**Hand-over after the customer visit: standing assistance care robot**

The customer is a group of care homes. It runs its machines itself, and its own technicians pay for and do the repairs. Its carers hurt their backs getting residents out of chairs.

They want a standing assistance care robot. A carer pushes it up to a seated person. It holds the person at the chest and under the arms, leans them forward, brings them to standing, and seats them again.

- Volume: 100 a year.
- Users: up to 100 kg, 1.40 to 1.80 m tall, able to put weight on their feet.
- Seat to standing in 20 s at most. 20 transfers, up and down, in an eight-hour day on one charge.
- Mass 60 kg. Height 1,330 mm at most when it is pushed, so that the carer sees over it.
- Doorways leave 800 mm clear. Length 1,100 mm at most, for turning beside a bed.
- Users can't lift their feet far: no step above 60 mm.
- 24 V on board, about 460 W rated. The homes already have 29.4 V, 2 A chargers with 5.5 x 2.1 mm plugs, and want to keep them.
- If power fails with a user up, one carer must be able to seat them.
- ISO 10535 for hoists applies. No place may trap a finger, arm or foot.
- Level indoor floors. Everything that people touch is wiped with disinfectant daily.
- A technician must reach wear parts with hand tools, and soiled upholstery must come off.

Price: they will pay about 16,000 euros, so it should cost us under 7,000 to make.

Our works and regular suppliers cast, mould, machine, fold, weld, extrude, print and coat, and do joinery, upholstery and electronics, in small and medium batches.

# The design

**Forces and heights to design for**

1. *Loads.* 100 kg under the arms is 981 N. The armpits of a deep-chested user lie up to 291 mm ahead of the lean pivot, which makes 286 N m; the chest support's own weight adds about 10. The moving parts weigh an estimated 23 kg, so the lift raises 981 + 226, or about 1,210 N. I also allow 700 N at the knees, 1,000 N on the footplate and 200 N on a grip.

2. *Heights.* Armpits stand at about three quarters of stature. With a lift of 470 mm and a lean of -5 to 30 degrees, the support travels from 733 to 1,365 mm above the floor.

**Raising without tipping**

3. *A straight lift with a separate lean.* A single swinging boom needs only one drive. But to rise 632 mm with a 632 mm boom it must swing 60 degrees, and the chest turns with it. I choose a carriage on a column, with a chest support hinged to it.

4. *Two uprights with facing rails.* With one central mast, a sideways pull on a grip (200 N x 0.504 m = 101 N m) would twist the guide blocks about their rail. Rails on faces 428 mm apart take it as a pair of forces of about 240 N. Fore and aft, the user hangs 0.687 m ahead of the lift's line of thrust: 981 N x 0.687 m over blocks 272 mm apart, on two rails, is 1.24 kN per block, a small share of a size 20 block's rating. The uprights are 6063-T6 extrusions, 60 mm square, with a 6 mm front wall where they bolt to the base.

5. *The user stays between the wheels.* The armpits reach x = 783 mm at most. Each front caster has at least one of its twin wheels on the floor at 795 mm or beyond, whichever way it swivels. The legs are S355 box tube, 100 x 40 x 1.6. About 590 N at a front caster, 639 mm ahead of the gusset, gives 377 N m over 6,570 mm³, or 57 MPa.

**Holding a person safely in the air**

6. *Lift drive: a trapezoidal screw.* A ball screw would need less than half the torque, but it runs back, and only a brake would hold the user. A Tr20 x 4 screw at 38 per cent efficiency locks itself. A 200 W motor gives 0.64 N m x 4 x 0.95 = 2.43 N m at the screw; times 2π x 0.38 / 0.004 m, that is 1,450 N against 1,210. At 750 rpm it lifts 50 mm/s. The current limit stops it at 1,520 N, about 130 kg on the arms.

7. *The carriage only rests on the nut.* On an obstacle the nut runs on alone, and a switch stops the drive. So on the way down the lift drive adds nothing to the carriage's own weight.

8. *Lean drive: a bought push-rod actuator.* A gearmotor on the pivot would have to give and hold 300 N m inside the chest support. A 4,000 N actuator in the guard pulls a rocker and four links instead. Their leverage is 87 mm at the least, so 296 N m asks 3,400 N even if both worst cases met. It locks itself and holds 6,000 N.

9. *Arms.* Each is a 28 x 2.5 tube in S355. Half the user, 222 mm from the yoke, gives 109 N m over 1,174 mm³, or 93 MPa; the whole user on one arm doubles that.

10. *Lowering without power.* A knob holds the motor brake open, and a crank turns the screw through the cap, 4 mm a turn. A second knob lets the lean sink. While the crank's plug is out or the brake is held open, no motor can run.

**Knees, feet and fingers**

11. *The knee pad stands on the base.* On the carriage it would rise 470 mm and leave the knees. Its post is a 40 x 25 x 2.5 tube: 700 N x 283 mm over about 2,200 mm³ is 90 MPa. Local stress at its collars is estimated at 200 MPa and still to be tested, with the pad raised for tall users.

12. *The footplate hangs between the legs*, its top at 50 mm.

13. *Gaps.* At its lowest the guard's floor is drawn 120 mm above the knee post's run, the least that ISO 13854 allows for an arm. Welding tolerance and the squeeze of the buffers take from that, so the lift's lower stop must rise by as much. A safety edge hangs 32 mm lower at the front and stops the way down. The column's two slots are drawn 7.8 mm wide, too narrow for a finger (ISO 10535: under 8); the covers' screw holes have play, so the slots must be set to a gauge.

**What 7,000 euros allows**

14. *Folded covers, no moulds.* A mould for one large panel costs tens of thousands, which is hundreds of euros on each of the first 100 robots. The skins are 1.2 mm 5052 sheet, laser cut, folded and anodised. The upright's die is the one exception: such a tool is cheap, and one section turned end for end serves both sides.

**Making**

- Base, chest frame, rocker and anchor beam: sawn and bent tube, laser-cut plate and turned bosses, welded and powder coated. Bearing seats are reamed after welding. The gussets are faced in one plane, so the uprights stand parallel.
- Column and carriage: extrusions, and laser-cut 6061 and folded 5052.
- Pads: plywood, foam and covers of vinyl leather cloth, with zips and hook-and-loop tape. The arm formers are routed.
- Pendant case and cable ducts: printed in PA12, since their pockets need no tool.
- Bought: motor with brake and encoder, screw set, rails, bearings, actuator, casters, battery, switches.

**Cables**

- The controller sits behind a hatch in the back. Two leads hang in a loop to a plug on the carriage; flat leads go on through ducts in its side plates.
- The battery lies in a pan under the deck.

**Assembly and service**

1. Weld, face and coat the base; fit casters and knee pad.
2. Fit the lift drive, built on its own plate.
3. Build the column frame flat on dowelled cross plates, and bolt it to the gussets.
4. Fit belt guard and battery.
5. Build the bare carriage aside and lower it along the rails onto the nut.
6. Fit the controller, the screw's top bearing and the head beam, then the covers.
7. Upholster, plug in the pendant, and test under load.

For service the skins unscrew, the side covers unzip, and the lift nut is greased through a plugged hole in the left skin.

**Check against the brief**

- 100 kg: met by calculation on both drives, with the user on both arms; load test to follow.
- 1.40 to 1.80 m: missed for tall users. The tallest user on the footplate has armpits near 1,400 mm, and the support ends at 1,365, or at 1,228 with the lean at 0. The knee pad's height is fixed, so tall users bear below the knee. The lift must go 172 mm higher to hold them upright (1,400 - 1,228); how that fits into a column that can't grow is to be worked out. The knee pad must adjust in height, and the lift's lower stop must rise with it: the chest support already comes down to 124 mm above the pad, and an arm needs 120.
- 20 s: met, about 14 s (470 / 50 for the lift, 60 / 14 for the lean), and 17 s once the lift travels 470 + 172 = 642 mm.
- 20 transfers: met by calculation. With 642 mm of lift, 20 x 34.3 s at 461 W, as if both drives always ran together, is 88 Wh; control at 16.8 W for eight hours is 134; the battery holds 240. Aged to 80 per cent it holds 192, against 179 with each drive counted only while it runs (40 x (12.8 s x 252 W + 4.3 s x 192 W) = 45 Wh); by then it must be replaced.
- 60 kg: missed, estimated at 68 kg. The steel base and knee support stay, for strength and price. Question to the buyer: will 68 kg do, plus what a longer lift adds?
- Height: met only as drawn, with the lift lowered for pushing, 1,329 mm at the stop button; the welded base and the casters can vary by more than the 1 mm left, so the button must sit lower; with lift and lean fully up, the arm tips reach about 1,470, and 172 more after the change. Width: met, 682 mm over the side handles. Length: met, about 995 mm with the arms at their lowest.
- Step: met, 50 mm.
- Power: met, (10.5 + 8 + 0.7) A x 24 V = 461 W. Charger: met, the 5.5 x 2.1 mm socket is rated 30 V, 3 A, and 2 A fills the 10 Ah in a little over five hours.
- Lowering by one carer: met, with under 20 N on the 100 mm crank (even raising takes only 1,210 N x 0.004 m / (2π x 0.38) = 2.0 N m), but the full stroke takes 118 turns, and the longer one 161.
- ISO 10535 and trapping: to be tested.
- Disinfectant: to be tested on the leather, the paint, the grip caps and the printed pendant case.
- Repair with hand tools: to be tested; the skins are screwed on.
- Removable upholstery: missed in part. The side covers and the chest and knee pads' covers unzip, and so do the arms' covers, by a zip under each arm, clear of the armpit. Glue would fix the leather of the hood, the chin and the bands round the pads and the guard for good, so hook-and-loop tape must hold it: once the covers beside it are unzipped and the hood's two screws are out, it peels off. The model still shows glue there, and plain seams for the zips. Only the guard's back cover has no answer yet. Two tongues of it run round the lean pivots inside the chest support, where a hand can hardly reach to fit them again. How they open there has to be worked out, and tape must then take the place of the glue that holds the leather down in the guard's hollows.
- Cost: not costed; parts, labour and the upright's die must be summed against the 7,000 euros before release.
- Weak spot: with the user centred, each front caster carries about 60 kg of its 80. If all the weight hangs on one arm, one caster sees about 104 kg, or on an uneven spot nearly all of the 120 that the two front ones share, so carers must keep users on both arms. They won't always manage, so the front casters must be rated for 125 kg or more, and be no taller: the height has 1 mm to spare. Whether such a caster is sold must be checked.

**Open points**

The model that follows doesn't have these yet:
- Needed before release: front casters, lift travel and its lower stop, knee pad, a lower stop button, zips and hook-and-loop tape, a guard's back cover that comes off.
- Up to the buyer: the mass.

design.py (build123d, millimetres) builds the pieces and their assembly, and ends with product, the parts list, where each made piece names the folder of its shop programs. Its other words: bodies: what moves as one, the first standing still; joins: how the copies of a body hold; joints: a tree, each at 0 in the pose drawn; stops: copies that meet at the end of a range; loops: pins that close a linkage; couples: gears, screws, belts and cables; rolls: how it runs on the floor; cables: drawn only; order: each copy with the way it comes from, and how far; show: about six seconds of the product at work; along: threaded on before the wire is fixed; carries: the load of its use; yearly: how many are made in a year; spec: the ratings, loads, sizes and flows of such a product; drives: what moves each axis; tools: tool points with their payload; unit: two parts of one bought reducer or screw. Part 1 of 5:

FILE: design.py
"""Standing assistance care robot: a column on a caster base, a lift carriage in a padded guard, and a leaning chest support."""

from functools import cache
from math import acos, asin, atan2, cos, degrees, hypot, pi, radians, sin, tan

from build123d import *


# x runs from the column's back to the user, +y is the left side, z is up.
# A contour is a list of circles (u, v, r) that straights join, anticlockwise; a negative r is a hollow.

SIDES = (1, -1)
AHEAD, BACK, LEFT, RIGHT, UP, DOWN = (1, 0, 0), (-1, 0, 0), (0, 1, 0), (0, -1, 0), (0, 0, 1), (0, 0, -1)
CLEAR = {3: 3.4, 4: 4.5, 5: 5.5, 6: 6.6, 8: 9}
CLINCH_HOLE, STANDOFF_HOLE, RIVET_HOLE, RIVET_RIM = 5.4, 4.2, 6, 0.75
LEAD_IN, VENT, PLUG_L = 0.5, 4, 12
SHAFT_PLAY, SIDE_PLAY, PIN_FLOAT, DOWEL = 0.04, 0.5, 0.7, 6
LIMB_GAP = 120  # ISO 13854
SETTING_HOLE, WASHER_D, WASHER_T = 6, 12, 1.6  # an M4 screw on a heavy washer lets a piece be set by 1 each way

# Axes
LIFT_RANGE = (-50, 420)
LEAN_RANGE = (-5, 30)  # ends while the hood is a finger gap off the guard
PIVOT = (492, 756)
UNDERARM = (780, 808)  # the armpits of a deep chest

# Base
BASE_LENGTH, HALF = 830, 274
LEG_W, LEG_H, LEG_TOP = 100, 40, 113
TUBE_WALL, TUBE_R, CROSS_W, LEG_CAP_T = 1.6, 3.2, 20, 2
LEG_LOW, LEG_Z = LEG_TOP - LEG_H, LEG_TOP - LEG_H / 2
LEG_Y, LEG_IN = HALF - LEG_W / 2, HALF - LEG_W
FRONT = 171
MID_W, MID_WALL, MID_R = 40, 2, 4
MID_SCREW_X, MID_FRONT = FRONT - CROSS_W / 2, FRONT - CROSS_W + MID_W
REAR_TUBE_X, MID_TUBE_X, TOE_TUBE_X = CROSS_W / 2, MID_FRONT - MID_W / 2, 437
FOOT_T, FOOT_R, FOOT_TOP, FOOT_X, FOOT_WALL_TOP = 2, 3, 50, (508, 822), 105
HEEL_R, HEEL_DEPTH = 122, 45
RIB, RIB_WALL, RIB_X = 20, 1.2, (630, 765)
GUSSET_BACK_T, GUSSET_T, GUSSET_TOE_T, GUSSET_FRONT, GUSSET_TOP, GUSSET_TOE_TOP = 7, 2.5, 3, 153, 248, 143
GUSSET_IN, GUSSET_OUT, GUSSET_NECK = 216, HALF - 0.5, 16
GUSSET_ROWS, GUSSET_SPAN = (128, 146, 234), 32  # the two low rows take the pull
CASTER_X, CASTER_Y, CASTER_TRAIL, CASTER_HIGH = (43, 808), 242, 13, 70
WHEEL_D, WHEEL_W, WHEEL_GAP, WHEEL_AXLE = 60, 14, 18, 8
PEDAL_REACH, PEDAL_W, PEDAL_T, PEDAL_R, PEDAL_TOP = 50, 16, 6, 5, 46  # it locks a rear caster's wheels and swivel, and swings clear of the skirt
BOSS_D, BOSS_TAP, BOSS_DRILLED, STEM, STEM_L = 20, 23, 30, 12, 20

# Column frame
RUNG_T, RUNG_HALF = 4, HALF - 2
POST, POST_R, POST_TOP = 60, 2, 1290
POST_WALL, POST_FRONT_WALL, RAIL_RIB, RUNG_RIB, HANDLE_RIB = 2, 6, (14, 8), (10, 6), (21, 4)  # ribs: width, and thickness with the wall
POST_X, POST_Y, POST_FRONT, POST_IN = RUNG_T + POST / 2, HALF - POST / 2, RUNG_T + POST, HALF - POST
RAIL_RIDGE = 3  # the rail lies against it
RUNGS = {"low": (266, 328), "mid": (583, 619), "seam": (783, 843), "head": (1214, 1270), "push": (880, 945)}
RUNG_WINDOW, RUNG_RIM = (70, 222), 11
SHELF_Z, SHELF_R, SHELF_HALF, SHELF_NOSE = 868, 5, 165, 36
HEAD_T, HEAD_HALF, HEAD_REAR_LOW, HEAD_FRONT_LOW = 2, 268, 1250, 1275
RAIL_X, RAIL_W, RAIL_H, RAIL_LOW, RAIL_L, RAIL_PITCH, RAIL_END = 42, 20, 17.5, 255, 880, 60, 20  # size 20 profile rail
BLOCK_W, BLOCK_L, BLOCK_H, BLOCK_LIFT, BLOCK_HOLES, BLOCK_TAP = 44, 78, 30, 4.6, (32, 36), 6
RAIL_RECESS, SHIM_T = (9.5, 8.5), 2  # the shims are picked to bring the carriage to the width between the blocks
BUFFER_D, BUFFER_H, BUFFER_CORE, BUFFER_HEAD = 20, 9, 14, (18, 2)
BLOCK_Z = (RAIL_LOW + RAIL_END + (BUFFER_D + BLOCK_L) / 2 - LIFT_RANGE[0], RAIL_LOW + RAIL_L - RAIL_END - (BUFFER_D + BLOCK_L) / 2 - LIFT_RANGE[1])
SENSOR, SENSOR_L, SENSOR_GAP, SENSOR_X, SENSOR_Z = 12, 52, 2, 79, (299, 1091)  # they switch 5 before the buffers
BRACKET_T, BRACKET_H, BRACKET_FOOT, BRACKET_TIP = 2, 44, 32, 92

# Covers
SKIN, FOLD, SEAM = 1.2, 1.5, 0.6
COVER_HOLE = 5  # for M4, with room for the welded base's tolerance
SKIN_OUT, SKIN_FRONT = HALF + SKIN, 168
SKIN_LOW, SKIN_SEAMS, SKIN_TOP = 71, (295, 813), 1266
SKIRT_X, SKIRT_LOW, SKIRT_R = (84, 338), 25, 12
STRIP_FRONT = 512
DECK_T = 3  # bears a foot
DECK_TOP = LEG_TOP + DECK_T
CORNER_FLANGE, LIP, LIP_TOP, PANEL_TOP, PANEL_LOW, PANEL_TAB = 142, 12, 1250, 1296, DECK_TOP + 4, (100, 40, 20)  # the tabs: place, width, length
SLOT_W, BRUSH_W, BRUSH_D = 7.8, 1, 8  # between its metal lips a cheek's slot is under the 8 of ISO 10535
CAP_TOP, CAP_LOW, CAP_FRONT, CAP_RISE, CAP_SLOPE, CAP_SEAM = 1315, 1248, 182, 20, 33, 2
CAP_RUN = CAP_RISE / tan(radians(CAP_SLOPE))
HATCH_Y, HATCH_W, HATCH_Z, HATCH_T, HATCH_LIP, HATCH_FOOT = -117, 160, (312, 566), 2, 12, (28, 20)
HATCH_OPENING = (112, 200, 440)  # width, height, middle
BAR_D, BAR_WALL, BAR_HALF, BAR_X, BAR_Z, BAR_R = 28, 1.5, 160, -60, 909, 42
FLANGE_D, FLANGE_T, FLANGE_PCD = 62, 6, 46
HANDLE_D, HANDLE_X, HANDLE_Z, HANDLE_SPAN, HANDLE_OUT, HANDLE_R = 16, 16, 913, 162, 58, 24
HANDLE_WALL = 2
HOLDER_T, HOLDER_R, HOLDER_BOW, HOLDER_W, HOLDER_TOP, HOLDER_X, HOLDER_LOW = 3, 4, 12, 76, 1270, -45, 1124
PENDANT_W, PENDANT_H, PENDANT_T, PENDANT_TOP, PENDANT_TILT = 82, 141, 20, 1263, 4
PENDANT_WALL, LID_T, PENDANT_BOARD, PENDANT_BOARD_Z, PENDANT_POSTS = 2, 4, (72, 62), 7, (60, 50)
DISPLAY, DISPLAY_V, KEYPAD, KEYPAD_V = (68, 42), 35, (62, 56, 0.6), -26
PENDANT_BOARD_V, MAGNET_D, MAGNET_T, MAGNET_V = -21, 20, 3, (25, -28)
STOP_HOLE, STOP_D, STOP_H, STOP_COLLAR = 16, 30, 16, 4
POWER_AT, POWER_HOLE, LAMP_AT, LAMP_HOLE = (100, 50), 12, (100, 76), 8
CORD_EXIT, CORD_HOLE, CORD_PLUG = (62, 1150), 8, (17, 22)  # an M8 socket of IEC 61076-2-104; the angled plug's height and tail
BOOT_HOLE, BOOT_Z, BOOT_TONGUE = 7, 12, 9.5
CHARGE_AT, CHARGE_HOLE = (105, 380), 8

# Lift drive
SCREW_X, SCREW_D, SCREW_LEAD, JOURNAL_D, PULLEY_BORE = 96, 20, 4, 15, 12
PLATE_T, PLATE_Y = 8, (-53, 160)
PLATE_TOP = LEG_TOP + PLATE_T
THRUST = (15, 35, 11)  # 7202-2RS
STEADY, STEADY_RACE = (15, 35, 14), 30  # 2202, self-aligning
HOUSING_D, HOUSING_PCD, HOUSING_FLOOR, SPIGOT_D, SPIGOT_L, HOUSING_THROAT, RETAINER_T = 64, 50, 3, 40, 4, 29, 3
THRUST_Z = PLATE_TOP + HOUSING_FLOOR
HOUSING_TOP = THRUST_Z + 2 * THRUST[2]
SHOULDER_L, SEAL = 15, (SCREW_D - 0.5, 35, 4)  # the screw's plain shoulder bears all round on the inner ring, and the seal is stretched onto it
SPACER_D, SPACER_L, LOCK_NUT_T = 21, 9, 5
LOCK_NUT_TOP = THRUST_Z - SPACER_L
STEADY_FLOAT, CUP_D, CUP_PCD, CUP_H = 2, 64, 50, 22
STEADY_Z, CUP_DEPTH = SHELF_Z + RUNG_T + STEADY_FLOAT, STEADY[2] + 2 * STEADY_FLOAT
BELT_PITCH, BELT_W, BELT_T, BELT_LENGTH, BELT_CORD = 5, 15, 2, 425, 0.57  # HTD 5M
SCREW_TEETH, MOTOR_TEETH = 60, 15
PULLEY_Z, PULLEY_L, PULLEY_FACE = 86, 22, 19
MOTOR_Y, MOTOR_D, MOTOR_L, MOTOR_PILOT, MOTOR_PCD, MOTOR_SHAFT, BELT_TAKE_UP = 113, 80, 125, 36, 65, 10, 4
BRAKE_D, BRAKE_L, ENCODER_D, ENCODER_L = 76, 30, 50, 22
NUT_D, NUT_FLANGE, NUT_FLANGE_T, NUT_L, NUT_PCD, SAFETY_L, SAFETY_GAP = 32, 55, 12, 44, 44, 20, 2
NUT_LEAD_IN, LIFT_OFF, LIFT_OFF_L, LIFT_OFF_GAP, LIFT_OFF_Z = 2, 8, 30, 1, 6
DRIVE_PIN, DRIVE_PIN_L, DRIVE_PIN_HEAD, DRIVE_PIN_THREAD = 6, 20, (10, 4.5), (5, 9.5)  # ISO 7379
WEAR_R, WEAR_ANGLE, WEAR_GAP, WEAR_LUG_T = 24, -45, 3, 8  # the switch reaches 2, so it trips when a quarter of the pitch has worn away
GREASE_AT, GREASE_ANGLE, GREASE_PORT, NIPPLE_HOLE, NIPPLE_DEPTH, UNION = (122, 370), 45, 20, 8, 18, (6, 6, 14)  # the union: thread, its length, body's length

# Lowering by hand: the knob holds the brake open, and the crank turns the lead screw through the cap; either opens the stop circuit
HEX, HEX_L, HEX_PLAY, HAND_SHAFT_D, HAND_SHAFT_LOW, HAND_SHAFT_TOP = 8, 12, 0.1, 16, SHELF_Z + RUNG_T + CUP_H, 1308
HAND_BUSH, HAND_BUSH_BORE, HAND_BUSH_RIM, PLUG_STEM = 20, HAND_SHAFT_D + 0.3, 1.5, 6
RELEASE_Z, RELEASE_LEVER, RELEASE_DEPTH, RELEASE_STEM = 280, (14, 3), 22, 7
BRAKE_SWITCH, CRANK_SWITCH_Z = (20, 13, 6), 1301
LEAN_KNOB, LEAN_KNOB_Y = (6, 0.8), 140  # a second knob lets the lean sink; its straight of the guard, and how far along it
THROW, HAND_CRANK_END, HAND_CRANK_GRIP, STOWED, STOWED_OFF = 100, 60, 16, (95, 620), 10

# Supply and controller
PAN_X, PAN_Z, PAN_TOP = (195, 377), 28, 104
BATTERY, BATTERY_X, STRAP_W, STRAP_FOOT, STRAP_SPINE, STRAP_HOOK = (110, 200, 65), 297, 80, 22, 36, 16
TRAY_X, TRAY_W, TRAY_Z, TRAY_FOOT, STANDOFF_L = 44, 110, (322, 579), 34, 8
TRAY_LEG_W, TRAY_NECK = 90, (335, 545)  # its legs are narrower, to clear the screws of the passing rail blocks
BOARD, BOARD_T, BOARD_R, BOARD_SCREW_HOLE = (104, 190), 1.6, 2, 3.2
SOCKETS = {"battery": -76, "lift": -57, "brake": -43.5, "encoder": -32, "low limit": -21, "charge": -10,
           "lean": 15, "lift-off": 29, "high limit": 39, "stop": 47, "crank": 58, "power": 68.5, "lamp": 75, "pendant": 82}
LEAN_SOCKET_PEG = (3, 4.6 - BOARD[0] / 2, SOCKETS["lean"])
PENDANT_SOCKETS = {"cord": -PENDANT_BOARD[1] / 2, "keypad": 1, "display": PENDANT_BOARD[1] / 2}
BOARD_HOLES = [(u * (BOARD[0] / 2 - 5), v * (BOARD[1] / 2 - 5)) for u in SIDES for v in (-1, 0, 1)]

# Carriage
CHEEK_T = 5
CHEEK_OUT = POST_IN - BLOCK_H - SHIM_T
CHEEK_IN, CHEEK_Y = CHEEK_OUT - CHEEK_T, CHEEK_OUT - CHEEK_T / 2
CHEEK = [(26, 350, 6), (130, 364, 20), (205, 458, -20), (243, 468, -10), (275, 452, 22), (440, 446, 16), (476, 684, -20), (*PIVOT, 17),
         (405, 773, -53), (338, 690, 29), (240, 605, -12), (215, 613, -20), (80, 656, 20), (26, 670, 6)]
CHEEK_WINDOWS = [[(62, 450, 15), (100, 497, 15), (100, 590, 15), (62, 585, 15)], [(330, 522, 20), (402, 530, 20), (402, 645, 20)]]
DUCT_X, DUCT_Z, DUCT_L, DUCT_H = 210, 535, 150, 20
DUCT_WALL, DUCT_RIM, DUCT_MOUTH, DUCT_EAR, DUCT_PLAY = 0.9, 2, 16, (16, 2), 0.15
BEAM_W, BEAM_H, BEAM_WALL, BEAM_R = 50, 40, 3, 1
BEAM_END_T, BEAM_LAND, BEAM_EAR, BEAM_BOLTS = 10, 5, 11, 76
ANCHOR_W, ANCHOR_WALL, ANCHOR_R, ANCHOR_END_T = 40, 2, 4, 8
BEAM_HALF, ANCHOR_HALF = CHEEK_IN - BEAM_END_T, CHEEK_IN - ANCHOR_END_T
NUT_BEAM, ANCHOR_BEAM = (SCREW_X, 415), (348, 456)
NUT_Z = NUT_BEAM[1] - BEAM_H / 2
ANCHOR, LUG_T, LUG_R, LUG_RIM, LUG_NECK, CLEVIS_HALF, EYE_PIN = (402, 444), 6, 13, 6, 8, 16, 10
SHAFT_D, SPIGOT, STUB_L = 20, 14, 24
BUSH = (SHAFT_D, 23, 21.5, 30, 1.5)  # bore, outside, length, flange and its thickness
HUB_D, HUB_WALL, HUB_END, REAM_STOCK = 28, 3, CHEEK_IN - 1.8, 0.3
ROCKER, CRANK_L, CRANK_ANGLE, CRANK_R = (325, 640), 105, 20, 13
CRANK_EYE = (ROCKER[0] + CRANK_L * cos(radians(CRANK_ANGLE)), ROCKER[1] + CRANK_L * sin(radians(CRANK_ANGLE)))
ACTUATOR_L = hypot(CRANK_EYE[0] - ANCHOR[0], CRANK_EYE[1] - ANCHOR[1])
ROD_D, ROD_L, GUIDE_D, GUIDE_TOP, GEAR_D, GEAR_Z, GEAR_OFFSET, LEAN_MOTOR_L = 20, 130, 36, 158, 50, (16, 50), 52, 100

# Lean links
LINK_TOP, LINK_LOW, LINK_Y, LINK_W, LEVER_T = (432, 850), (404, 700), 110, 16, 4
LINK_L = hypot(LINK_TOP[0] - LINK_LOW[0], LINK_TOP[1] - LINK_LOW[1])
ROCKER_ARM_L = hypot(LINK_LOW[0] - ROCKER[0], LINK_LOW[1] - ROCKER[1])
LINK_PIN, LINK_EYE, LEVER_EYE, LEVER_HUB, LEVER_OFFSET = 12, 11, 13, 22, 31
LINK_BUSH = (LINK_PIN, 14, 6, 20, 1)
LINK_OFFSET = LEVER_OFFSET + LINK_BUSH[4] + SIDE_PLAY
DOG_L, DOG_R, DOG_Y, DOG_ANGLE, DOG_CONTACT = 55, 8, 167, -118, 70  # at the lowest lean two dogs point so, and meet two stubs at that angle off their line

# Guard
COVER, EDGE_R, PIPING = 1, 8, 3
SEAM_LAP, TURN_UNDER = 6, 20
GUARD = [(275, 362, 45), (472, 365, 48), (504, 437, -25), (519, 672, -40), (490, 758, 32), (405, 773, -40), (338, 690, 42), (270, 578, 40)]
GUARD_HALF, HORN_IN, GUARD_OPENING = 206, 166, 388
GUARD_SEAMS = ((7, 0.51), (2, 1))  # the straight, and how far along it
FRONT_SHELL, BACK_FOAM, BACKER_T, SHELL_HALF, TAB_L, TAB_HOLE = 1.5, 10, 6, CHEEK_IN - 6, 26, 16
TAIL_TOP, SOFT_LIP = (6, 0.87), (350, 378, 48)  # beside the links the shell ends, then the foam, outside that half width
SHIELD_R, SHIELD_END = 53, -50  # the front shell ends inside the chest support, in an arc about the pivot that the chin's edge follows
WELL_X, WELL_Z = (230, 452), (426, 466, PIVOT[1] - SHIELD_R)  # between its two sides the guard is set back and up, and passes behind the knee post
SHIELD_TIP = Vector(PIVOT) + Vector(SHIELD_R, 2).rotate(Axis.Z, SHIELD_END)
WELL = [(WELL_X[0] + 30, WELL_Z[0] + 30, 30), (WELL_X[1] - 4, WELL_Z[0] + 4, 4), (WELL_X[1] + 14, WELL_Z[2] - 14, -14), (*PIVOT, SHIELD_R),
        (SHIELD_TIP.X, SHIELD_TIP.Y, 0), (WELL_X[0], WELL_Z[1], 0)]
EDGE_D, EDGE_L, EDGE_RAIL, EDGE_SCREW_Y, EDGE_OUTLET = 28, 320, (20, 6), 120, (6, -145)  # a safety edge leads where the shell passes the knee post; its outlet's size and y
BUMPER, BUMPER_X, BUMPER_R, BUMPER_EDGE = (36, 84, 11), 369, 10, 6

# Knee support: it stands on the base and stays at the knees while the carriage rises
KNEE_TUBE, KNEE_BEND, KNEE_Z, KNEE_GAP = (25, 40, 2.5, 5), 75, 425, 40  # the tube's depth, width, wall and corner
KNEE_FOOT_X, KNEE_POST_X = MID_FRONT + KNEE_TUBE[0] / 2, WELL_X[1] + KNEE_GAP + KNEE_TUBE[0] / 2
KNEE_RUN_Z, KNEE_POST_TOP = WELL_Z[0] + LIFT_RANGE[0] - LIMB_GAP - KNEE_TUBE[0] / 2, KNEE_Z + 55
COLLAR_T, COLLAR_X, COLLAR_Z, COLLAR_SLOPE = 4, (144, 211), (63, PANEL_LOW - 0.5, 142), (176, 196)
COLLAR_Y = (KNEE_TUBE[1] + COLLAR_T) / 2
KNEE_PLATE, KNEE_BOLTS, KNEE_PAD, T_NUT = (120, 100, 4), (96, 72), (250, 150, 36), (6.5, 17, 1)
KNEE_BACK = KNEE_POST_X + KNEE_TUBE[0] / 2 + KNEE_PLATE[2]

# Chest support
CHEST = [(455, 775, 33), (531, 707, 28), (550, 697, 18), (554, 834, 14), (475, 858, -10), (432, 873, 27)]
CHEST_HALF, CHEST_IN, NOTCH_Y, NOTCH_TOP, HORN_NOTCH_TOP = 256, 210, (64, 178), 853, 828
HOOD_FOAM, HOOD_SHELL, HOOD_SPACER, CHIN_X, CHEST_SEAMS, TONGUE_END = 6, 2, 6, 503, ((2, 0.445), (5, 0.9)), (0, 0.04)
YOKE, YOKE_W, YOKE_H, YOKE_HALF, YOKE_END, YOKE_BOLTS = (546, 758), 30, 50, 236, (36, 96, 4), 76
YOKE_WALL, YOKE_R, FORK, HOOD_POST_D, HOOD_POST_TAP = 2, 4, 8, 10, 10
YOKE_REAR, YOKE_FRONT = YOKE[0] - YOKE_W / 2, YOKE[0] + YOKE_W / 2
ARM = [(582, 722, 12), (820, 805, 95), (866, 822, 49), (858, 844, 27), (790, 838, -28), (582, 795, 12)]
ARM_Y, ARM_HALF = 216, 33
CORE_D, CORE_WALL, CORE_RUN, CORE_R, CORE_BEND, CORE_TIP = 28, 2.5, 274, 56, 60, 42
ARM_FOAM, FORMER_T, FORMER_EDGE, FORMER_SCREW_X = 20, 21, 6, (620, 750)
PAD_W, PAD_H, PAD_Z, PAD_FRONT, PAD_R, PAD_EDGE, PAD_BOARD = 360, 172, 770, 648, 30, 12, 9
GRIP_D, GRIP_WALL, GRIP_Y, GRIP_TOP, GRIP_CAP_D, GRIP_CAP_H, GRIP_CAP_TOP = 22, 2, 154, 965, 28, 29, 3
YOKE_LOW, YOKE_TOP = YOKE[1] - YOKE_H / 2, YOKE[1] + YOKE_H / 2
GRIP_LOW, GRIP_POST_D, GRIP_POST_WALL, GRIP_POST_Z = YOKE_TOP + 6, GRIP_D - 2 * GRIP_WALL, 3, (YOKE_LOW - 4, 835)
HOOD_TOP = CHEST[3][1] + CHEST[3][2]
SHELL_LOW = HOOD_TOP - COVER - HOOD_FOAM - HOOD_SHELL


def seats(way, points):
    """Places whose z points along way: where a screw's head bears, or a part stands."""
    return [Location(Plane(p, x_dir=UP if way[0] else AHEAD, z_dir=way)) for p in points]


def both(points, out=1):
    """Seats at the points on the left and at their mirror images; they face outward, or inward with out = -1."""
    return [at for s in SIDES for at in seats((0, s * out, 0), [(x, s * y, z) for x, y, z in points])]


def sunk(places, depth):
    return [at * Pos(0, 0, -depth) for at in places]


def ring(diameter, count, start=0):
    return [(diameter / 2 * cos(a), diameter / 2 * sin(a)) for a in (radians(start + 360 * k / count) for k in range(count))]


def grid(width, height):
    return [(u * width / 2, v * height / 2) for u in SIDES for v in SIDES]


def lying(start, end, y):
    """The place of a part that stands on the pin at start and points at the pin at end."""
    return Pos(start[0], y, start[1]) * Rot(0, degrees(atan2(end[0] - start[0], end[1] - start[1])), 0)


def toward(point, length, angle):
    return point[0] + length * cos(radians(angle)), point[1] + length * sin(radians(angle))


def rocker_turn(lean):
    """How far the links have turned the rocker at that lean."""
    reach = Vector(PIVOT) + (Vector(LINK_TOP) - Vector(PIVOT)).rotate(Axis.Z, lean) - Vector(ROCKER)
    spread = acos((ROCKER_ARM_L ** 2 + reach.length ** 2 - LINK_L ** 2) / (2 * ROCKER_ARM_L * reach.length))
    return degrees(atan2(reach.Y, reach.X) - spread - atan2(LINK_LOW[1] - ROCKER[1], LINK_LOW[0] - ROCKER[0]))


DOG_TIP = toward(ROCKER, DOG_L, DOG_ANGLE - rocker_turn(LEAN_RANGE[0]))
LEAN_STOP = toward(toward(ROCKER, DOG_L, DOG_ANGLE), DOG_R + SHAFT_D / 2, DOG_ANGLE + DOG_CONTACT)

# Screws that show
SEAM_SCREWS = seats(BACK, [(-SKIN, s * 21, z) for z in (276, 316, 601, 793, 834, 1227) for s in SIDES])
SILL_SCREWS = seats(BACK, [(-SKIN, y, LEG_Z) for y in (-208, 0, 208)])
SKIRT_SCREWS = both([(x, SKIN_OUT, LEG_Z) for x in (45, 215, 386)])
CORNER_SCREWS = both([(150, SKIN_OUT, z) for z in (154, 278, 316, 516, 731, 896, 1220)])
DECK_SCREWS = seats(UP, [(x, s * 251, z) for x, z in ((191, DECK_TOP), (417, DECK_TOP), (473, LEG_TOP + SKIN)) for s in SIDES])
CAP_REAR_SCREWS = seats(BACK, [(-2 * SKIN, s * 154, 1256) for s in SIDES])
CAP_SIDE_SCREWS = both([(91, SKIN_OUT + SKIN, 1256)])
CAP_TOP_SCREWS = seats(UP, [(91, s * 154, CAP_TOP) for s in SIDES])
HATCH_SCREWS = seats(BACK, [(-SKIN - HATCH_T, HATCH_Y + s * 63, z) for z in (552, 320) for s in SIDES])
HOLDER_SCREWS = seats(BACK, [(-2 * SKIN - HOLDER_T, s * 21, 1255) for s in SIDES])
FLANGE_SCREWS = seats(BACK, [(-SKIN - FLANGE_T, s * (BAR_HALF + u), BAR_Z + v) for s in SIDES for u, v in ring(FLANGE_PCD, 3)])
HOOD_SCREWS = seats(UP, [(544, s * 212, HOOD_TOP) for s in SIDES])

# Screws of the frame and the drives
GUSSET_SCREWS = seats(BACK, [(POST_FRONT - POST_FRONT_WALL, s * POST_Y + u, z) for s in SIDES for z in GUSSET_ROWS for u in (-GUSSET_SPAN / 2, GUSSET_SPAN / 2)])
RUNG_SCREWS = {name: seats(BACK, [(0, s * POST_Y, z) for s in SIDES for z in (low + 10, high - 10)]) for name, (low, high) in RUNGS.items()}
ALL_RUNG_SCREWS = sum(RUNG_SCREWS.values(), [])
RUNG_DOWELS = seats(BACK, [(0, s * POST_Y, sum(RUNGS[name]) / 2) for name in ("low", "seam", "head") for s in SIDES])
HEAD_SCREWS = seats(AHEAD, [(POST_FRONT + HEAD_T, s * POST_Y + u, HEAD_REAR_LOW + 12) for s in SIDES for u in (-12, 12)])
PANEL_SCREWS = (seats(UP, [(MID_FRONT - 8, s * PANEL_TAB[0], DECK_TOP + SKIN) for s in SIDES])
                + seats(AHEAD, [(FRONT + SKIN, s * y, PANEL_TOP - 10) for y in (100, 230) for s in SIDES]))
HANDLE_SCREWS = both([(HANDLE_X, HALF - HANDLE_RIB[1], HANDLE_Z + s * HANDLE_SPAN / 2) for s in SIDES], -1)
RAIL_HOLES = [RAIL_END + k * RAIL_PITCH for k in range((RAIL_L - 2 * RAIL_END) // RAIL_PITCH + 1)]
RAIL_SCREWS = both([(RAIL_X, POST_IN - RAIL_H + RAIL_RECESS[1], RAIL_LOW + z) for z in RAIL_HOLES[1:-1]], -1)
BUFFERS = both([(RAIL_X, POST_IN - RAIL_H, RAIL_LOW + z) for z in (RAIL_HOLES[0], RAIL_HOLES[-1])], -1)
BLOCK_SCREWS = both([(RAIL_X + u, CHEEK_IN, z + v) for z in BLOCK_Z for u, v in grid(*BLOCK_HOLES)], -1)
SENSORS = seats(LEFT, [(SENSOR_X, -CHEEK_OUT - SENSOR_GAP, z) for z in SENSOR_Z])
BRACKET_SCREWS = seats(AHEAD, [(POST_FRONT + BRACKET_T, -POST_IN - BRACKET_FOOT + 8, z + s * 15) for z in SENSOR_Z for s in SIDES])
PLATE_SCREWS = seats(UP, [(x, y, PLATE_TOP) for x in (REAR_TUBE_X, MID_SCREW_X) for y in (PLATE_Y[0] + 15, PLATE_Y[1] - 15)])
HOUSING_SCREWS = seats(UP, [(SCREW_X + u, v, HOUSING_TOP + RETAINER_T) for u, v in ring(HOUSING_PCD, 4, 45)])
MOTOR_SCREWS = seats(DOWN, [(SCREW_X + u, MOTOR_Y + v, LEG_TOP) for u, v in ring(MOTOR_PCD, 4)])
CUP_SCREWS = seats(UP, [(SCREW_X + u, v, SHELF_Z + RUNG_T + CUP_H) for u, v in ring(CUP_PCD, 3)])
DRIVE_PINS = seats(UP, [(SCREW_X, s * NUT_PCD / 2, NUT_Z) for s in SIDES])
WEAR_LUG = toward((0, 0), WEAR_R, WEAR_ANGLE)
NUT_AT = Pos(SCREW_X, 0, NUT_Z)
WEAR_AT = NUT_AT * Pos(*WEAR_LUG, -NUT_FLANGE_T - WEAR_GAP)
UNION_SEAT = Rot(0, 0, GREASE_ANGLE) * Pos(NUT_FLANGE / 2, 0, -NUT_FLANGE_T / 2) * Rot(0, 90, 0)
NIPPLE_SEAT = seats(LEFT, [(GREASE_AT[0], CHEEK_OUT, GREASE_AT[1])])[0]
PORT_SEAT = seats(LEFT, [(GREASE_AT[0], SKIN_OUT, GREASE_AT[1] + LIFT_RANGE[0])])[0]  # the grease gun goes in here, with the lift at its lowest
LIFT_OFF_SEAT = seats(AHEAD, [(NUT_BEAM[0] + BEAM_W / 2, 0, NUT_BEAM[1] + LIFT_OFF_Z)])[0]
HAND_SHAFT_AT, HAND_BUSH_AT = Pos(SCREW_X, 0, HAND_SHAFT_LOW), Pos(SCREW_X, 0, CAP_TOP)
SET_SCREW = seats(RIGHT, [(SCREW_X, -HAND_SHAFT_D / 2, HAND_SHAFT_LOW + HEX_L / 2)])[0]
RELEASE_SEAT = seats(LEFT, [(SCREW_X, SKIN_OUT, RELEASE_Z)])[0]
CRANK_SWITCH_AT = seats(AHEAD, [(SCREW_X - HAND_BUSH / 2 - 2, 0, CRANK_SWITCH_Z)])[0]
CRANK_CLIPS = seats(LEFT, [(STOWED[0], SKIN_OUT, STOWED[1] + s * THROW / 4) for s in SIDES])
BELT_GUARD_HALF, BATTERY_GROMMETS, BATTERY_HOLE = LEG_IN + 10, [(144, -125), (144, -143)], 8
BELT_GUARD_SCREWS = seats(DOWN, [(x, s * 110, LEG_LOW - SKIN) for x in (REAR_TUBE_X, MID_SCREW_X) for s in SIDES])
PAN_SCREWS = both([(x, LEG_IN - SKIN, LEG_Z) for x in (230, 357)], -1)
RIVET_NUTS = (sunk(SILL_SCREWS + SKIRT_SCREWS + PAN_SCREWS + BELT_GUARD_SCREWS, SKIN)
              + seats(UP, [(at.position.X, at.position.Y, LEG_TOP) for at in DECK_SCREWS + PANEL_SCREWS[:2] + PLATE_SCREWS]))
STRAP_SCREWS = seats(UP, [(BATTERY_X + u, v, PAN_Z + 2 * SKIN) for u, v in grid(BATTERY[0] + STRAP_FOOT + 6, STRAP_W - 24)])
TRAY_SCREWS = seats(AHEAD, [(RUNG_T + SKIN, HATCH_Y + s * 35, z) for z in (TRAY_Z[0] - 22, TRAY_Z[1] + 22) for s in SIDES])
BOARD_AT = Location(Plane((TRAY_X - STANDOFF_L, HATCH_Y, HATCH_OPENING[2]), x_dir=RIGHT, z_dir=BACK))
BOARD_SCREWS = [BOARD_AT * Pos(u, v, BOARD_T) for u, v in BOARD_HOLES]
BEAM_SCREWS = both([(x, CHEEK_OUT, z) for beam, ears in ((NUT_BEAM, (90, -90)), (ANCHOR_BEAM, (0, 180))) for x, z in (toward(beam, BEAM_BOLTS / 2, a) for a in ears)])
SHAFT_ENDS = both([(x, CHEEK_OUT, z) for x, z in (PIVOT, ROCKER)])
SPIGOTS = SHAFT_ENDS + both([(LEAN_STOP[0], CHEEK_OUT, LEAN_STOP[1])])
DUCT_ENDS = [s * ((DUCT_L - DUCT_MOUTH) / 2 - DUCT_RIM) for s in SIDES]
DUCT_SCREWS = both([(DUCT_X + u, CHEEK_IN - DUCT_EAR[1], DUCT_Z + (DUCT_H + DUCT_EAR[0]) / 2) for u in DUCT_ENDS], -1)
EDGE_AT = Pos(WELL_X[1] - EDGE_D / 2, 0, WELL_Z[0])
EDGE_SCREWS = [EDGE_AT * Pos(0, s * EDGE_SCREW_Y, FRONT_SHELL) for s in SIDES]
BACKER_SCREWS = both([(x, CHEEK_OUT + BACKER_T, z) for x, z in ((262, 570), (414, 492), (420, 700))])
YOKE_SCREWS = both([(YOKE_FRONT - YOKE_END[0] / 2, YOKE_HALF + YOKE_END[2] + BACKER_T, YOKE[1] + s * YOKE_BOLTS / 2) for s in SIDES])
GRIP_SCREWS = seats(AHEAD, [(YOKE[0] + GRIP_D / 2, s * GRIP_Y, (GRIP_LOW + GRIP_POST_Z[1]) / 2) for s in SIDES])
FORMER_SCREWS = both([(x, FORMER_T, YOKE[1]) for x in FORMER_SCREW_X])
KNEE_AT = Location(Plane((KNEE_BACK, 0, KNEE_Z), x_dir=LEFT, z_dir=AHEAD))
KNEE_SCREWS = seats(BACK, [(KNEE_BACK - KNEE_PLATE[2], u, KNEE_Z + v) for u, v in grid(*KNEE_BOLTS)])
PAD_SCREWS = seats(AHEAD, [(YOKE_FRONT + PAD_BOARD, s * y, YOKE[1] + v) for y, v in ((40, -12), (110, 12)) for s in SIDES])
PAD_NUTS = sunk(PAD_SCREWS, PAD_BOARD)
TAB_W, FRONT_TABS, BACK_TABS = 36, ((0, 0.1), (1, 0.2), (1, 0.9)), ((6, 0.2), (7, 0.35))  # the straight, and how far along it

# Places
LEG_AT = Pos(CROSS_W, LEG_Y, LEG_Z)
POST_AT = Pos(POST_X, POST_Y, LEG_TOP)
CASTERS = {f"{end} {side}": Pos(x, s * CASTER_Y, 0) for end, x in zip(("rear", "front"), CASTER_X) for side, s in zip(("left", "right"), SIDES)}
LOCKED_CASTERS = [name for name in CASTERS if name.startswith("rear")]
SCREW_AT, MOTOR_AT = Pos(SCREW_X, 0, 0), Pos(SCREW_X, MOTOR_Y, PLATE_TOP)
ACTUATOR_AT = lying(ANCHOR, CRANK_EYE, 0)
LEVER_YS = [s * LINK_Y + k * (LEVER_OFFSET - LEVER_T / 2) for s in SIDES for k in SIDES]
STOP_AT = Pos(CAP_RUN / 2 - 2 * SKIN, 0, CAP_TOP - CAP_RISE / 2) * Rot(0, -CAP_SLOPE, 0)
PENDANT_AT = (Pos(HOLDER_X, 0, HOLDER_TOP) * Rot(0, PENDANT_TILT, 0)
              * Location(Plane((0, 0, PENDANT_TOP - HOLDER_TOP - PENDANT_H / 2), x_dir=RIGHT, z_dir=BACK)))
PENDANT_SCREWS = seats(DOWN, [(u, PENDANT_BOARD_V + v, 3) for u, v in grid(*PENDANT_POSTS)] + [(u * 30, 63.5, 3) for u in SIDES])
HARNESS, SHELF_HOLE_D, SADDLE_D = (36, -48), 26, 20
SADDLES = seats(AHEAD, [(RUNG_T, HARNESS[1], sum(RUNGS[name]) / 2) for name in ("mid", "seam")])
LOOP_D, CLIP_T, CLIP_HOLE = 6, 1.5, 11
LOOP_CLIPS = seats(AHEAD, [(RUNG_T, 90, sum(RUNGS["mid"]) / 2)]) + seats(BACK, [(NUT_BEAM[0] - BEAM_W / 2, 125, NUT_BEAM[1])])
COUPLING, COUPLING_FOOT = (36, 20, 26), 15
COUPLING_AT = Pos(NUT_BEAM[0] + 10, LOOP_CLIPS[1].position.Y, NUT_BEAM[1] + BEAM_H / 2)
CLIP_SCREWS = [at * Pos(0, CLIP_HOLE, CLIP_T) for at in LOOP_CLIPS] + [COUPLING_AT * Pos(0, s * COUPLING_FOOT, CLIP_T) for s in SIDES]
CORD_SEAT = seats(BACK, [(-SKIN, *CORD_EXIT)])[0]
CORD_D, COIL_D, COIL_PITCH, BOOT_L = 3.5, 11, 5.5, 12
COIL = [(-66, 2, 1103), (-58, 12, 1068), (-43, 42, 985), (-36, 52, 920), (-33, 48, 872), (-32, 14, 849), (-31, -17, 873), (-30, -12, 930), (-32, 10, 1004), (-38, 12, 1072), (-36, 14, 1118)]


# Sketches and features that the pieces share

def straights(circles, inset=0):
    """The straight from each circle of a contour to the next, moved inward by inset."""
    lines = []
    for (u0, v0, r0), (u1, v1, r1) in zip(circles, circles[1:] + circles[:1]):
        way = atan2(v1 - v0, u1 - u0) - asin((r1 - r0) / hypot(u1 - u0, v1 - v0))
        out = Vector(sin(way), -cos(way))
        lines.append((Vector(u0, v0) + out * (r0 - inset), Vector(u1, v1) + out * (r1 - inset)))
    return lines


def trace(circles, inset=0, span=None):
    """The edges of a contour, all round or from one (straight, share of it) to another."""
    lines, count = straights(circles, inset), len(circles)
    (first, lead), (last, tail) = span or ((0, 0), (count, 0))
    last += count * ((last, tail) <= (first, lead))
    edges = []
    for k in range(first, last + 1):
        (a, b), following = lines[k % count], lines[(k + 1) % count][0]
        start, end = a + (b - a) * (lead if k == first else 0), a + (b - a) * (tail if k == last else 1)
        if (end - start).length > 1e-6:
            edges.append(Edge.make_line(start, end))
        if k < last and (following - b).length > 1e-6:
            edges.append(Edge.make_tangent_arc(b, b - a, following))
    return edges


def contour(circles, inset=0):
    return Face(Wire(trace(circles, inset)))


def band(circles, outer, thickness, span):
    """The section of a sheet that follows part of a contour, its outside set in by outer."""
    a, b = trace(circles, outer, span), trace(circles, outer + thickness, span)
    return Face(Wire([*a, Edge.make_line(a[-1] @ 1, b[-1] @ 1), *b, Edge.make_line(b[0] @ 0, a[0] @ 0)]))


def corner(before, at, after, left, right):
    """The circle that rounds a corner: radius left where the line turns left, else right."""
    p = Vector(*at[:2])
    a, b = (p - Vector(*before[:2])).normalized(), (Vector(*after[:2]) - p).normalized()
    turn = atan2(a.cross(b).Z, a.dot(b))
    r = left if turn > 0 else -right
    centre = p - a * r * tan(turn / 2) + Vector(-a.Y, a.X) * r
    return centre.X, centre.Y, r


def outline(*corners):
    """A polygon whose corners (u, v) may have a radius (u, v, r)."""
    radii = [c[2] if len(c) > 2 else 0 for c in corners]
    return contour([corner(corners[k - 1], c, corners[(k + 1) % len(corners)], r, r) for k, (c, r) in enumerate(zip(corners, radii))])


def rectangle(u0, u1, v0, v1, r=0):
    return outline((u0, v0, r), (u1, v0, r), (u1, v1, r), (u0, v1, r))


def centred(width, height, r=0, u=0, v=0):
    return rectangle(u - width / 2, u + width / 2, v - height / 2, v + height / 2, r)


def disc(diameter, u=0, v=0):
    return Pos(u, v) * Face(Wire.make_circle(diameter / 2))


def hexagon(across_flats):
    return outline(*ring(across_flats / cos(pi / 6), 6))


def hollow(outside, inside):
    return Face(outside.outer_wire(), [inside.outer_wire()])


def box_tube(width, height, wall, r):
    return hollow(centred(width, height, r), centred(width - 2 * wall, height - 2 * wall, max(r - wall, 0)))


def folded(points, thickness=SKIN, radius=FOLD):
    """The section of a bent sheet that lies to the left of a line of points; a third number is that bend's own radius."""
    radii = [p[2] if len(p) > 2 else radius for p in points[1:-1]]
    bends = [corner(a, b, c, r + thickness, r) for a, b, c, r in zip(points, points[1:], points[2:], radii)]
    return band([(*points[0], 0), *bends, (*points[-1], 0)], 0, thickness, ((0, 0), (len(bends), 1)))


def along_x(sketch, x0, x1, mode=Mode.ADD):
    extrude(Plane.YZ.offset(x0) * sketch, x1 - x0, dir=AHEAD, mode=mode)


def along_y(sketch, y0, y1, mode=Mode.ADD):
    extrude(Plane.XZ.offset(-y0) * sketch, y1 - y0, dir=LEFT, mode=mode)


def along_z(sketch, z0, z1, mode=Mode.ADD):
    extrude(Plane.XY.offset(z0) * sketch, z1 - z0, dir=UP, mode=mode)


def turned(*points, mode=Mode.ADD):
    """Revolves a half section of (diameter, z) or (diameter, z, corner radius) about z."""
    revolve(Plane.XZ * outline(*[(d / 2, *rest) for d, *rest in points]), Axis.Z, mode=mode)


def holes(places, diameter, depth, within=Location()):
    """Holes down from the places, which are given in the frame that the piece stands within."""
    with Locations(*[within.inverse() * at for at in places]):
        Cylinder(diameter / 2, depth, align=(Align.CENTER, Align.CENTER, Align.MAX), mode=Mode.SUBTRACT)


def countersinks(places, size, depth):
    with Locations(*places):
        CounterSinkHole(CLEAR[size] / 2, 1.12 * size, depth, counter_sink_angle=90)


def base_tube_at(seat):
    x, y, _ = seat.position
    return "Rear tube" if x < CROSS_W else "Mid tube" if abs(y) < LEG_IN - 1 else "Left leg" if y > 0 else "Right leg"


def base_nuts(tube):
    return [at for at in RIVET_NUTS if base_tube_at(at) == tube]


def rivet_holes(places, within):
    """Through one wall of a tube, and countersunk so that the rivet nuts' heads lie flush."""
    with Locations(*[within.inverse() * at for at in places]):
        CounterSinkHole(RIVET_HOLE / 2, RIVET_HOLE / 2 + RIVET_RIM, 4, counter_sink_angle=90)


def tube_plug(bore):
    """Welded into a tube's end at z = 0 in its chamfer, dressed flush, then tapped M6."""
    d, c, groove = bore - 0.2, LEAD_IN, 1.5
    with BuildPart() as part:
        turned((6, 0), (d - 2 * groove, 0), (d, groove), (d, PLUG_L - c), (d - 2 * c, PLUG_L), (6, PLUG_L))
    return part.part


def drill_point(diameter):
    return diameter / 2 / tan(radians(59))


def mirrored(piece):
    with BuildPart() as part:
        add(piece)
        mirror(about=Plane.XZ, mode=Mode.REPLACE)
    return part.part


def tab_planes(circles, spots, inset):
    """Where the tabs of a guard shell stand: x across the robot, y inward from the shell."""
    planes = []
    for k, share in spots:
        a, b = straights(circles, inset)[k]
        at, way = a + (b - a) * share, (b - a).normalized()
        planes.append(Plane((at.X, 0, at.Y), x_dir=LEFT, z_dir=(way.X, 0, way.Y)))
    return planes


def tab_screws(planes):
    return both([tuple(plane.from_local_coords((CHEEK_OUT, TAB_HOLE))) for plane in planes])


FRONT_PLANES, BACK_PLANES = tab_planes(WELL, FRONT_TABS, 0), tab_planes(GUARD, BACK_TABS, COVER + BACK_FOAM)
FRONT_SCREWS, BACK_SCREWS = tab_screws(FRONT_PLANES), tab_screws(BACK_PLANES)
LEAN_KNOB_SEAT = tab_planes(GUARD, [LEAN_KNOB], COVER + BACK_FOAM)[0].location * Pos(LEAN_KNOB_Y, 0) * Rot(90, 0, 0)


# Base

def leg(side):
    with BuildPart() as part:
        along_x(box_tube(LEG_W, LEG_H, TUBE_WALL, TUBE_R), 0, BASE_LENGTH - CROSS_W - LEG_CAP_T)
        holes(seats(DOWN, [(x, CASTER_Y, LEG_LOW) for x in CASTER_X]), BOSS_D + 0.2, 2 * TUBE_WALL, LEG_AT)
        rivet_holes(base_nuts("Left leg"), LEG_AT)
        if side < 0:
            mirror(about=Plane.XZ, mode=Mode.REPLACE)
    return part.part


def make_left_leg():
    return leg(1)


def make_right_leg():
    return leg(-1)


def make_leg_cap():
    with BuildPart() as part:
        along_x(centred(LEG_W, LEG_H, TUBE_R), 0, LEG_CAP_T)
    return part.part


def make_rear_tube():
    with BuildPart() as part:
        along_y(box_tube(CROSS_W, LEG_H, TUBE_WALL, TUBE_R), -RUNG_HALF, RUNG_HALF)
        rivet_holes(base_nuts("Rear tube"), Pos(REAR_TUBE_X, 0, LEG_Z))
    return part.part


def make_mid_tube():
    """Carries the drive plate, the deck's rear edge and the knee post."""
    with BuildPart() as part:
        along_y(box_tube(MID_W, LEG_H, MID_WALL, MID_R), -LEG_IN, LEG_IN)
        rivet_holes(base_nuts("Mid tube"), Pos(MID_TUBE_X, 0, LEG_Z))
    return part.part


def make_toe_tube():
    with BuildPart() as part:
        along_y(box_tube(RIB, RIB, RIB_WALL, 2 * RIB_WALL), -LEG_IN, LEG_IN)
        holes(seats(DOWN, [(0, 0, -RIB / 2)]), VENT, 2 * RIB_WALL)
    return part.part


def make_left_gusset_back():
    """It and the toe reach across the leg, so that the column's moment goes into the leg's side walls. Both backs are faced in one plane after welding."""
    with BuildPart() as part:
        along_x(outline((LEG_IN + 1, LEG_TOP), (GUSSET_OUT, LEG_TOP), (GUSSET_OUT, GUSSET_TOP, 2), (GUSSET_IN - 4, GUSSET_TOP, 2), (GUSSET_IN - 4, LEG_TOP + 45, 20), (LEG_IN + 1, LEG_TOP + 10, 2)),
                0, GUSSET_BACK_T)
        along_x(centred(34, 62, 10, POST_Y, sum(GUSSET_ROWS[1:]) / 2), 0, GUSSET_BACK_T, Mode.SUBTRACT)
        holes(GUSSET_SCREWS, 6, POST_FRONT_WALL + GUSSET_BACK_T, Pos(POST_FRONT, 0, 0))
    return part.part


def make_right_gusset_back():
    return mirrored(make_left_gusset_back())


def make_gusset_side():
    rear = POST_FRONT + GUSSET_BACK_T
    with BuildPart() as part:
        along_y(outline((rear, LEG_TOP), (GUSSET_FRONT, LEG_TOP), (GUSSET_FRONT, GUSSET_TOE_TOP), (GUSSET_FRONT - GUSSET_NECK, GUSSET_TOE_TOP, 10),
                        (rear + 10, GUSSET_TOP - 2, 2), (rear, GUSSET_TOP - 2)), -GUSSET_T / 2, GUSSET_T / 2)
    return part.part


def make_gusset_toe():
    with BuildPart() as part:
        along_x(outline((LEG_IN + 1, LEG_TOP), (GUSSET_OUT, LEG_TOP), (GUSSET_OUT, GUSSET_TOE_TOP), (GUSSET_IN - 10, GUSSET_TOE_TOP, 5), (LEG_IN + 1, LEG_TOP + 12, 2)),
                -GUSSET_TOE_T / 2, GUSSET_TOE_T / 2)
    return part.part


def blind_thread(size, pilot, tapped, drilled, z=0, way=1):
    """The half section of a tapped hole from the point of its drill out to its mouth at z."""
    return [(0, z + way * (drilled + drill_point(pilot))), (pilot, z + way * drilled), (pilot, z + way * tapped), (size, z + way * tapped), (size, z)]


def make_caster_boss():
    """Reaches through the leg, and is welded to both of its walls."""
    top = LEG_TOP - TUBE_WALL - CASTER_HIGH
    with BuildPart() as part:
        turned((BOSS_D, 0), (BOSS_D, top), (0, top), *blind_thread(STEM, 10.2, BOSS_TAP, BOSS_DRILLED))
    return part.part

def make_footplate():
    (x0, x1), low, bend = FOOT_X, FOOT_TOP - FOOT_T, FOOT_T + FOOT_R + 1
    with BuildPart() as part:
        along_x(folded([(-LEG_IN, FOOT_WALL_TOP), (-LEG_IN, low), (LEG_IN, low), (LEG_IN, FOOT_WALL_TOP)], FOOT_T, FOOT_R), x0 + bend, x1)
        along_y(folded([(x0, LEG_TOP - 1), (x0, low), (x0 + 2 * bend, low)], FOOT_T, FOOT_R), bend - LEG_IN, LEG_IN - bend)
        along_x(rectangle(-LEG_IN, LEG_IN, LEG_LOW, LEG_TOP - 1), x0, x0 + FOOT_T)  # the rear wall's ears are welded to the legs
        along_z(disc(2 * HEEL_R, x1 - HEEL_DEPTH + HEEL_R), low, FOOT_TOP, Mode.SUBTRACT)
    return part.part


def make_foot_rib():
    with BuildPart() as part:
        along_y(box_tube(RIB, RIB, RIB_WALL, 2 * RIB_WALL), 6 - LEG_IN, LEG_IN - 6)
    return part.part


def make_knee_post():
    """Rises from the mid tube's front, runs forward under the lowered guard and stands up in front of it."""
    r = KNEE_BEND
    path = trace([(KNEE_FOOT_X, LEG_LOW, 0), (KNEE_FOOT_X + r, KNEE_RUN_Z - r, -r), (KNEE_POST_X - r, KNEE_RUN_Z + r, r), (KNEE_POST_X, KNEE_POST_TOP, 0)], span=((0, 0), (2, 1)))
    with BuildPart() as part:
        sweep(Pos(KNEE_FOOT_X, 0, LEG_LOW) * box_tube(*KNEE_TUBE), Plane.XZ * Wire(path))
    return part.part


def make_knee_collar():
    """Closes round the mid tube and laps the post's side, so that the knees' moment twists the tube and doesn't rack it."""
    (rear, front), (low, sill, top) = COLLAR_X, COLLAR_Z
    with BuildPart() as part:
        along_y(outline((rear, low, 6), (front, low, 6), (front, top, 3), (COLLAR_SLOPE[1], top, 3), (COLLAR_SLOPE[0], sill, 14), (rear, sill, 6)), -COLLAR_T / 2, COLLAR_T / 2)
        along_y(centred(MID_W + 0.4, LEG_H + 0.4, MID_R, MID_TUBE_X, LEG_Z), -COLLAR_T, COLLAR_T, Mode.SUBTRACT)
    return part.part


def collar_slots(z0, z1):
    """Room for the knee collars and their welds in what lies on or under the mid tube."""
    for s in SIDES:
        along_z(centred(2 * (FRONT - COLLAR_X[0] + 2), COLLAR_T + 8, 3, FRONT, s * COLLAR_Y), z0, z1, Mode.SUBTRACT)


def make_knee_plate():
    width, height, thickness = KNEE_PLATE
    with BuildPart() as part:
        along_z(centred(width, height, 10), -thickness, 0)
        holes(KNEE_SCREWS, CLEAR[5], thickness, KNEE_AT)
    return part.part


# Column frame

def post_room():
    """The corners of the hollow in the left upright's extrusion."""
    inside, front, rail, rung, handle = (POST / 2 - t for t in (POST_WALL, POST_FRONT_WALL, RAIL_RIB[1], RUNG_RIB[1], HANDLE_RIB[1]))
    (u0, u1), u2, v = (RAIL_X - POST_X + s * RAIL_RIB[0] / 2 for s in (-1, 1)), HANDLE_RIB[0] - inside, RUNG_RIB[0] / 2
    return [(-inside, -inside), (u0, -inside), (u0, -rail), (u1, -rail), (u1, -inside), (front, -inside), (front, inside),
            (u2, inside), (u2, handle), (-inside, handle), (-inside, v), (-rung, v), (-rung, -v), (-inside, -v)]


def post_outside():
    """A square, with a ridge on its inner wall."""
    h, ridge = POST / 2, RAIL_X - RAIL_W / 2 - POST_X
    return outline((-h, -h, POST_R), (ridge - RAIL_RIDGE, -h), (ridge - RAIL_RIDGE, -h - RAIL_RIDGE), (ridge, -h - RAIL_RIDGE), (ridge, -h), (h, -h, POST_R), (h, h, POST_R), (-h, h, POST_R))


def upright(side):
    with BuildPart() as part:
        along_z(hollow(post_outside(), outline(*post_room())), 0, POST_TOP - LEG_TOP)
        holes(GUSSET_SCREWS, CLEAR[6], POST_FRONT_WALL, POST_AT)
        holes(sunk(GUSSET_SCREWS, POST_FRONT_WALL - POST), 12, POST_WALL, POST_AT)  # lets the gusset's screws and their driver in
        holes(ALL_RUNG_SCREWS + HEAD_SCREWS, 4, 10, POST_AT)
        holes(RUNG_DOWELS, DOWEL, RUNG_T + RUNG_RIB[1], POST_AT)
        holes(RAIL_SCREWS + BUFFERS, 5, RAIL_H + RAIL_RIB[1], POST_AT)
        holes(HANDLE_SCREWS, CLEAR[6], HANDLE_RIB[1], POST_AT)
        holes(sunk(HANDLE_SCREWS, HANDLE_RIB[1] - POST), 12, POST_WALL, POST_AT)  # lets the handle's screws and their driver in
        if side < 0:
            mirror(about=Plane.XZ, mode=Mode.REPLACE)
            holes(BRACKET_SCREWS, 4, BRACKET_T + POST_FRONT_WALL, Pos(POST_X, -POST_Y, LEG_TOP))
    return part.part


def make_left_upright():
    return upright(1)


def make_right_upright():
    return upright(-1)


def make_buffer_post():
    """Its spigot stands in the recess of the rail's last hole and takes the blow; z = 0 is the rail's top."""
    (head, thickness), spigot, low, c = BUFFER_HEAD, RAIL_RECESS[0] - 0.1, 0.5 - RAIL_RECESS[1], LEAD_IN
    with BuildPart() as part:
        turned((CLEAR[5], low), (spigot - 2 * c, low), (spigot, low + c), (spigot, 0), (BUFFER_CORE, 0), (BUFFER_CORE, BUFFER_H), (head, BUFFER_H),
               (head, BUFFER_H + thickness), (CLEAR[5], BUFFER_H + thickness))
    return part.part


def make_switch_bracket():
    at = Pos(0, 0, SENSOR_Z[0])
    with BuildPart() as part:
        along_z(folded([(BRACKET_TIP, -POST_IN), (POST_FRONT, -POST_IN), (POST_FRONT, -POST_IN - BRACKET_FOOT)], BRACKET_T, BRACKET_T), -BRACKET_H / 2, BRACKET_H / 2)
        holes(SENSORS, SENSOR + 0.4, SENSOR_L, at)
        holes(BRACKET_SCREWS, CLEAR[4], BRACKET_T, at)
    return part.part


def make_block_shim():
    with BuildPart() as part:
        along_z(centred(BLOCK_W, 50, 3), 0, SHIM_T)
        holes([Pos(u, v, SHIM_T) for u, v in grid(*BLOCK_HOLES)], CLEAR[5], SHIM_T)
    return part.part


def rung_holes(name):
    countersinks(RUNG_SCREWS[name], 4, RUNG_T)
    holes(RUNG_DOWELS, DOWEL, RUNG_T)
    holes(SEAM_SCREWS + CAP_REAR_SCREWS + HATCH_SCREWS + TRAY_SCREWS + FLANGE_SCREWS, 4, 12)
    holes(HOLDER_SCREWS + CLIP_SCREWS[:1], 3, 12)


def rung(name, windows=(), top_rim=RUNG_RIM):
    low, high = RUNGS[name]
    with BuildPart() as part:
        along_x(rectangle(-RUNG_HALF, RUNG_HALF, low, high, 2), 0, RUNG_T)
        for s in windows:
            along_x(rectangle(*sorted(s * y for y in RUNG_WINDOW), low + RUNG_RIM, high - top_rim, 6), 0, RUNG_T, Mode.SUBTRACT)
        rung_holes(name)
    return part.part


def make_low_rung():
    return rung("low", SIDES[:1])


def make_mid_rung():
    return rung("mid")


def make_seam_rung():
    return rung("seam", SIDES)


def make_head_rung():
    return rung("head", SIDES, 2 * RUNG_RIM)


def make_push_rung():
    """Backs the push bar; its shelf carries the lead screw's top bearing."""
    (low, high), nose = RUNGS["push"], SCREW_X + SHELF_NOSE
    with BuildPart() as part:
        along_y(folded([(0, high), (0, SHELF_Z), (nose, SHELF_Z)], RUNG_T, SHELF_R), -SHELF_HALF, SHELF_HALF)
        along_z(outline((-1, -SHELF_HALF), (24, -SHELF_HALF), (70, -70), (nose, -SHELF_NOSE, 10), (nose, SHELF_NOSE, 10), (70, 70), (24, SHELF_HALF), (-1, SHELF_HALF)),
                SHELF_Z, high, Mode.INTERSECT)
        along_x(rectangle(-RUNG_HALF, RUNG_HALF, low, high, 2), 0, RUNG_T)
        rung_holes("push")
        holes(seats(UP, [(x, y, SHELF_Z + RUNG_T) for x, y in [(SCREW_X, 0), HARNESS]]), SHELF_HOLE_D, RUNG_T)
        holes(CUP_SCREWS, 4, CUP_H + RUNG_T)
    return part.part


def make_head_beam():
    top = CAP_TOP - SKIN
    with BuildPart() as part:
        along_y(folded([(FRONT, HEAD_FRONT_LOW), (FRONT, top), (POST_FRONT, top), (POST_FRONT, HEAD_REAR_LOW)], HEAD_T, HEAD_T), -HEAD_HALF, HEAD_HALF)
        for y0, y1 in ((-250, -175), (-135, 135), (175, 250)):
            along_z(rectangle(POST_FRONT + 16, FRONT - 20, y0, y1, 10), top - HEAD_T, top, Mode.SUBTRACT)
        holes(HEAD_SCREWS, CLEAR[4], HEAD_T)
        holes(PANEL_SCREWS + CAP_TOP_SCREWS, CLINCH_HOLE, 6)
        holes([CRANK_SWITCH_AT], LIFT_OFF + 0.4, LIFT_OFF_L)
    return part.part
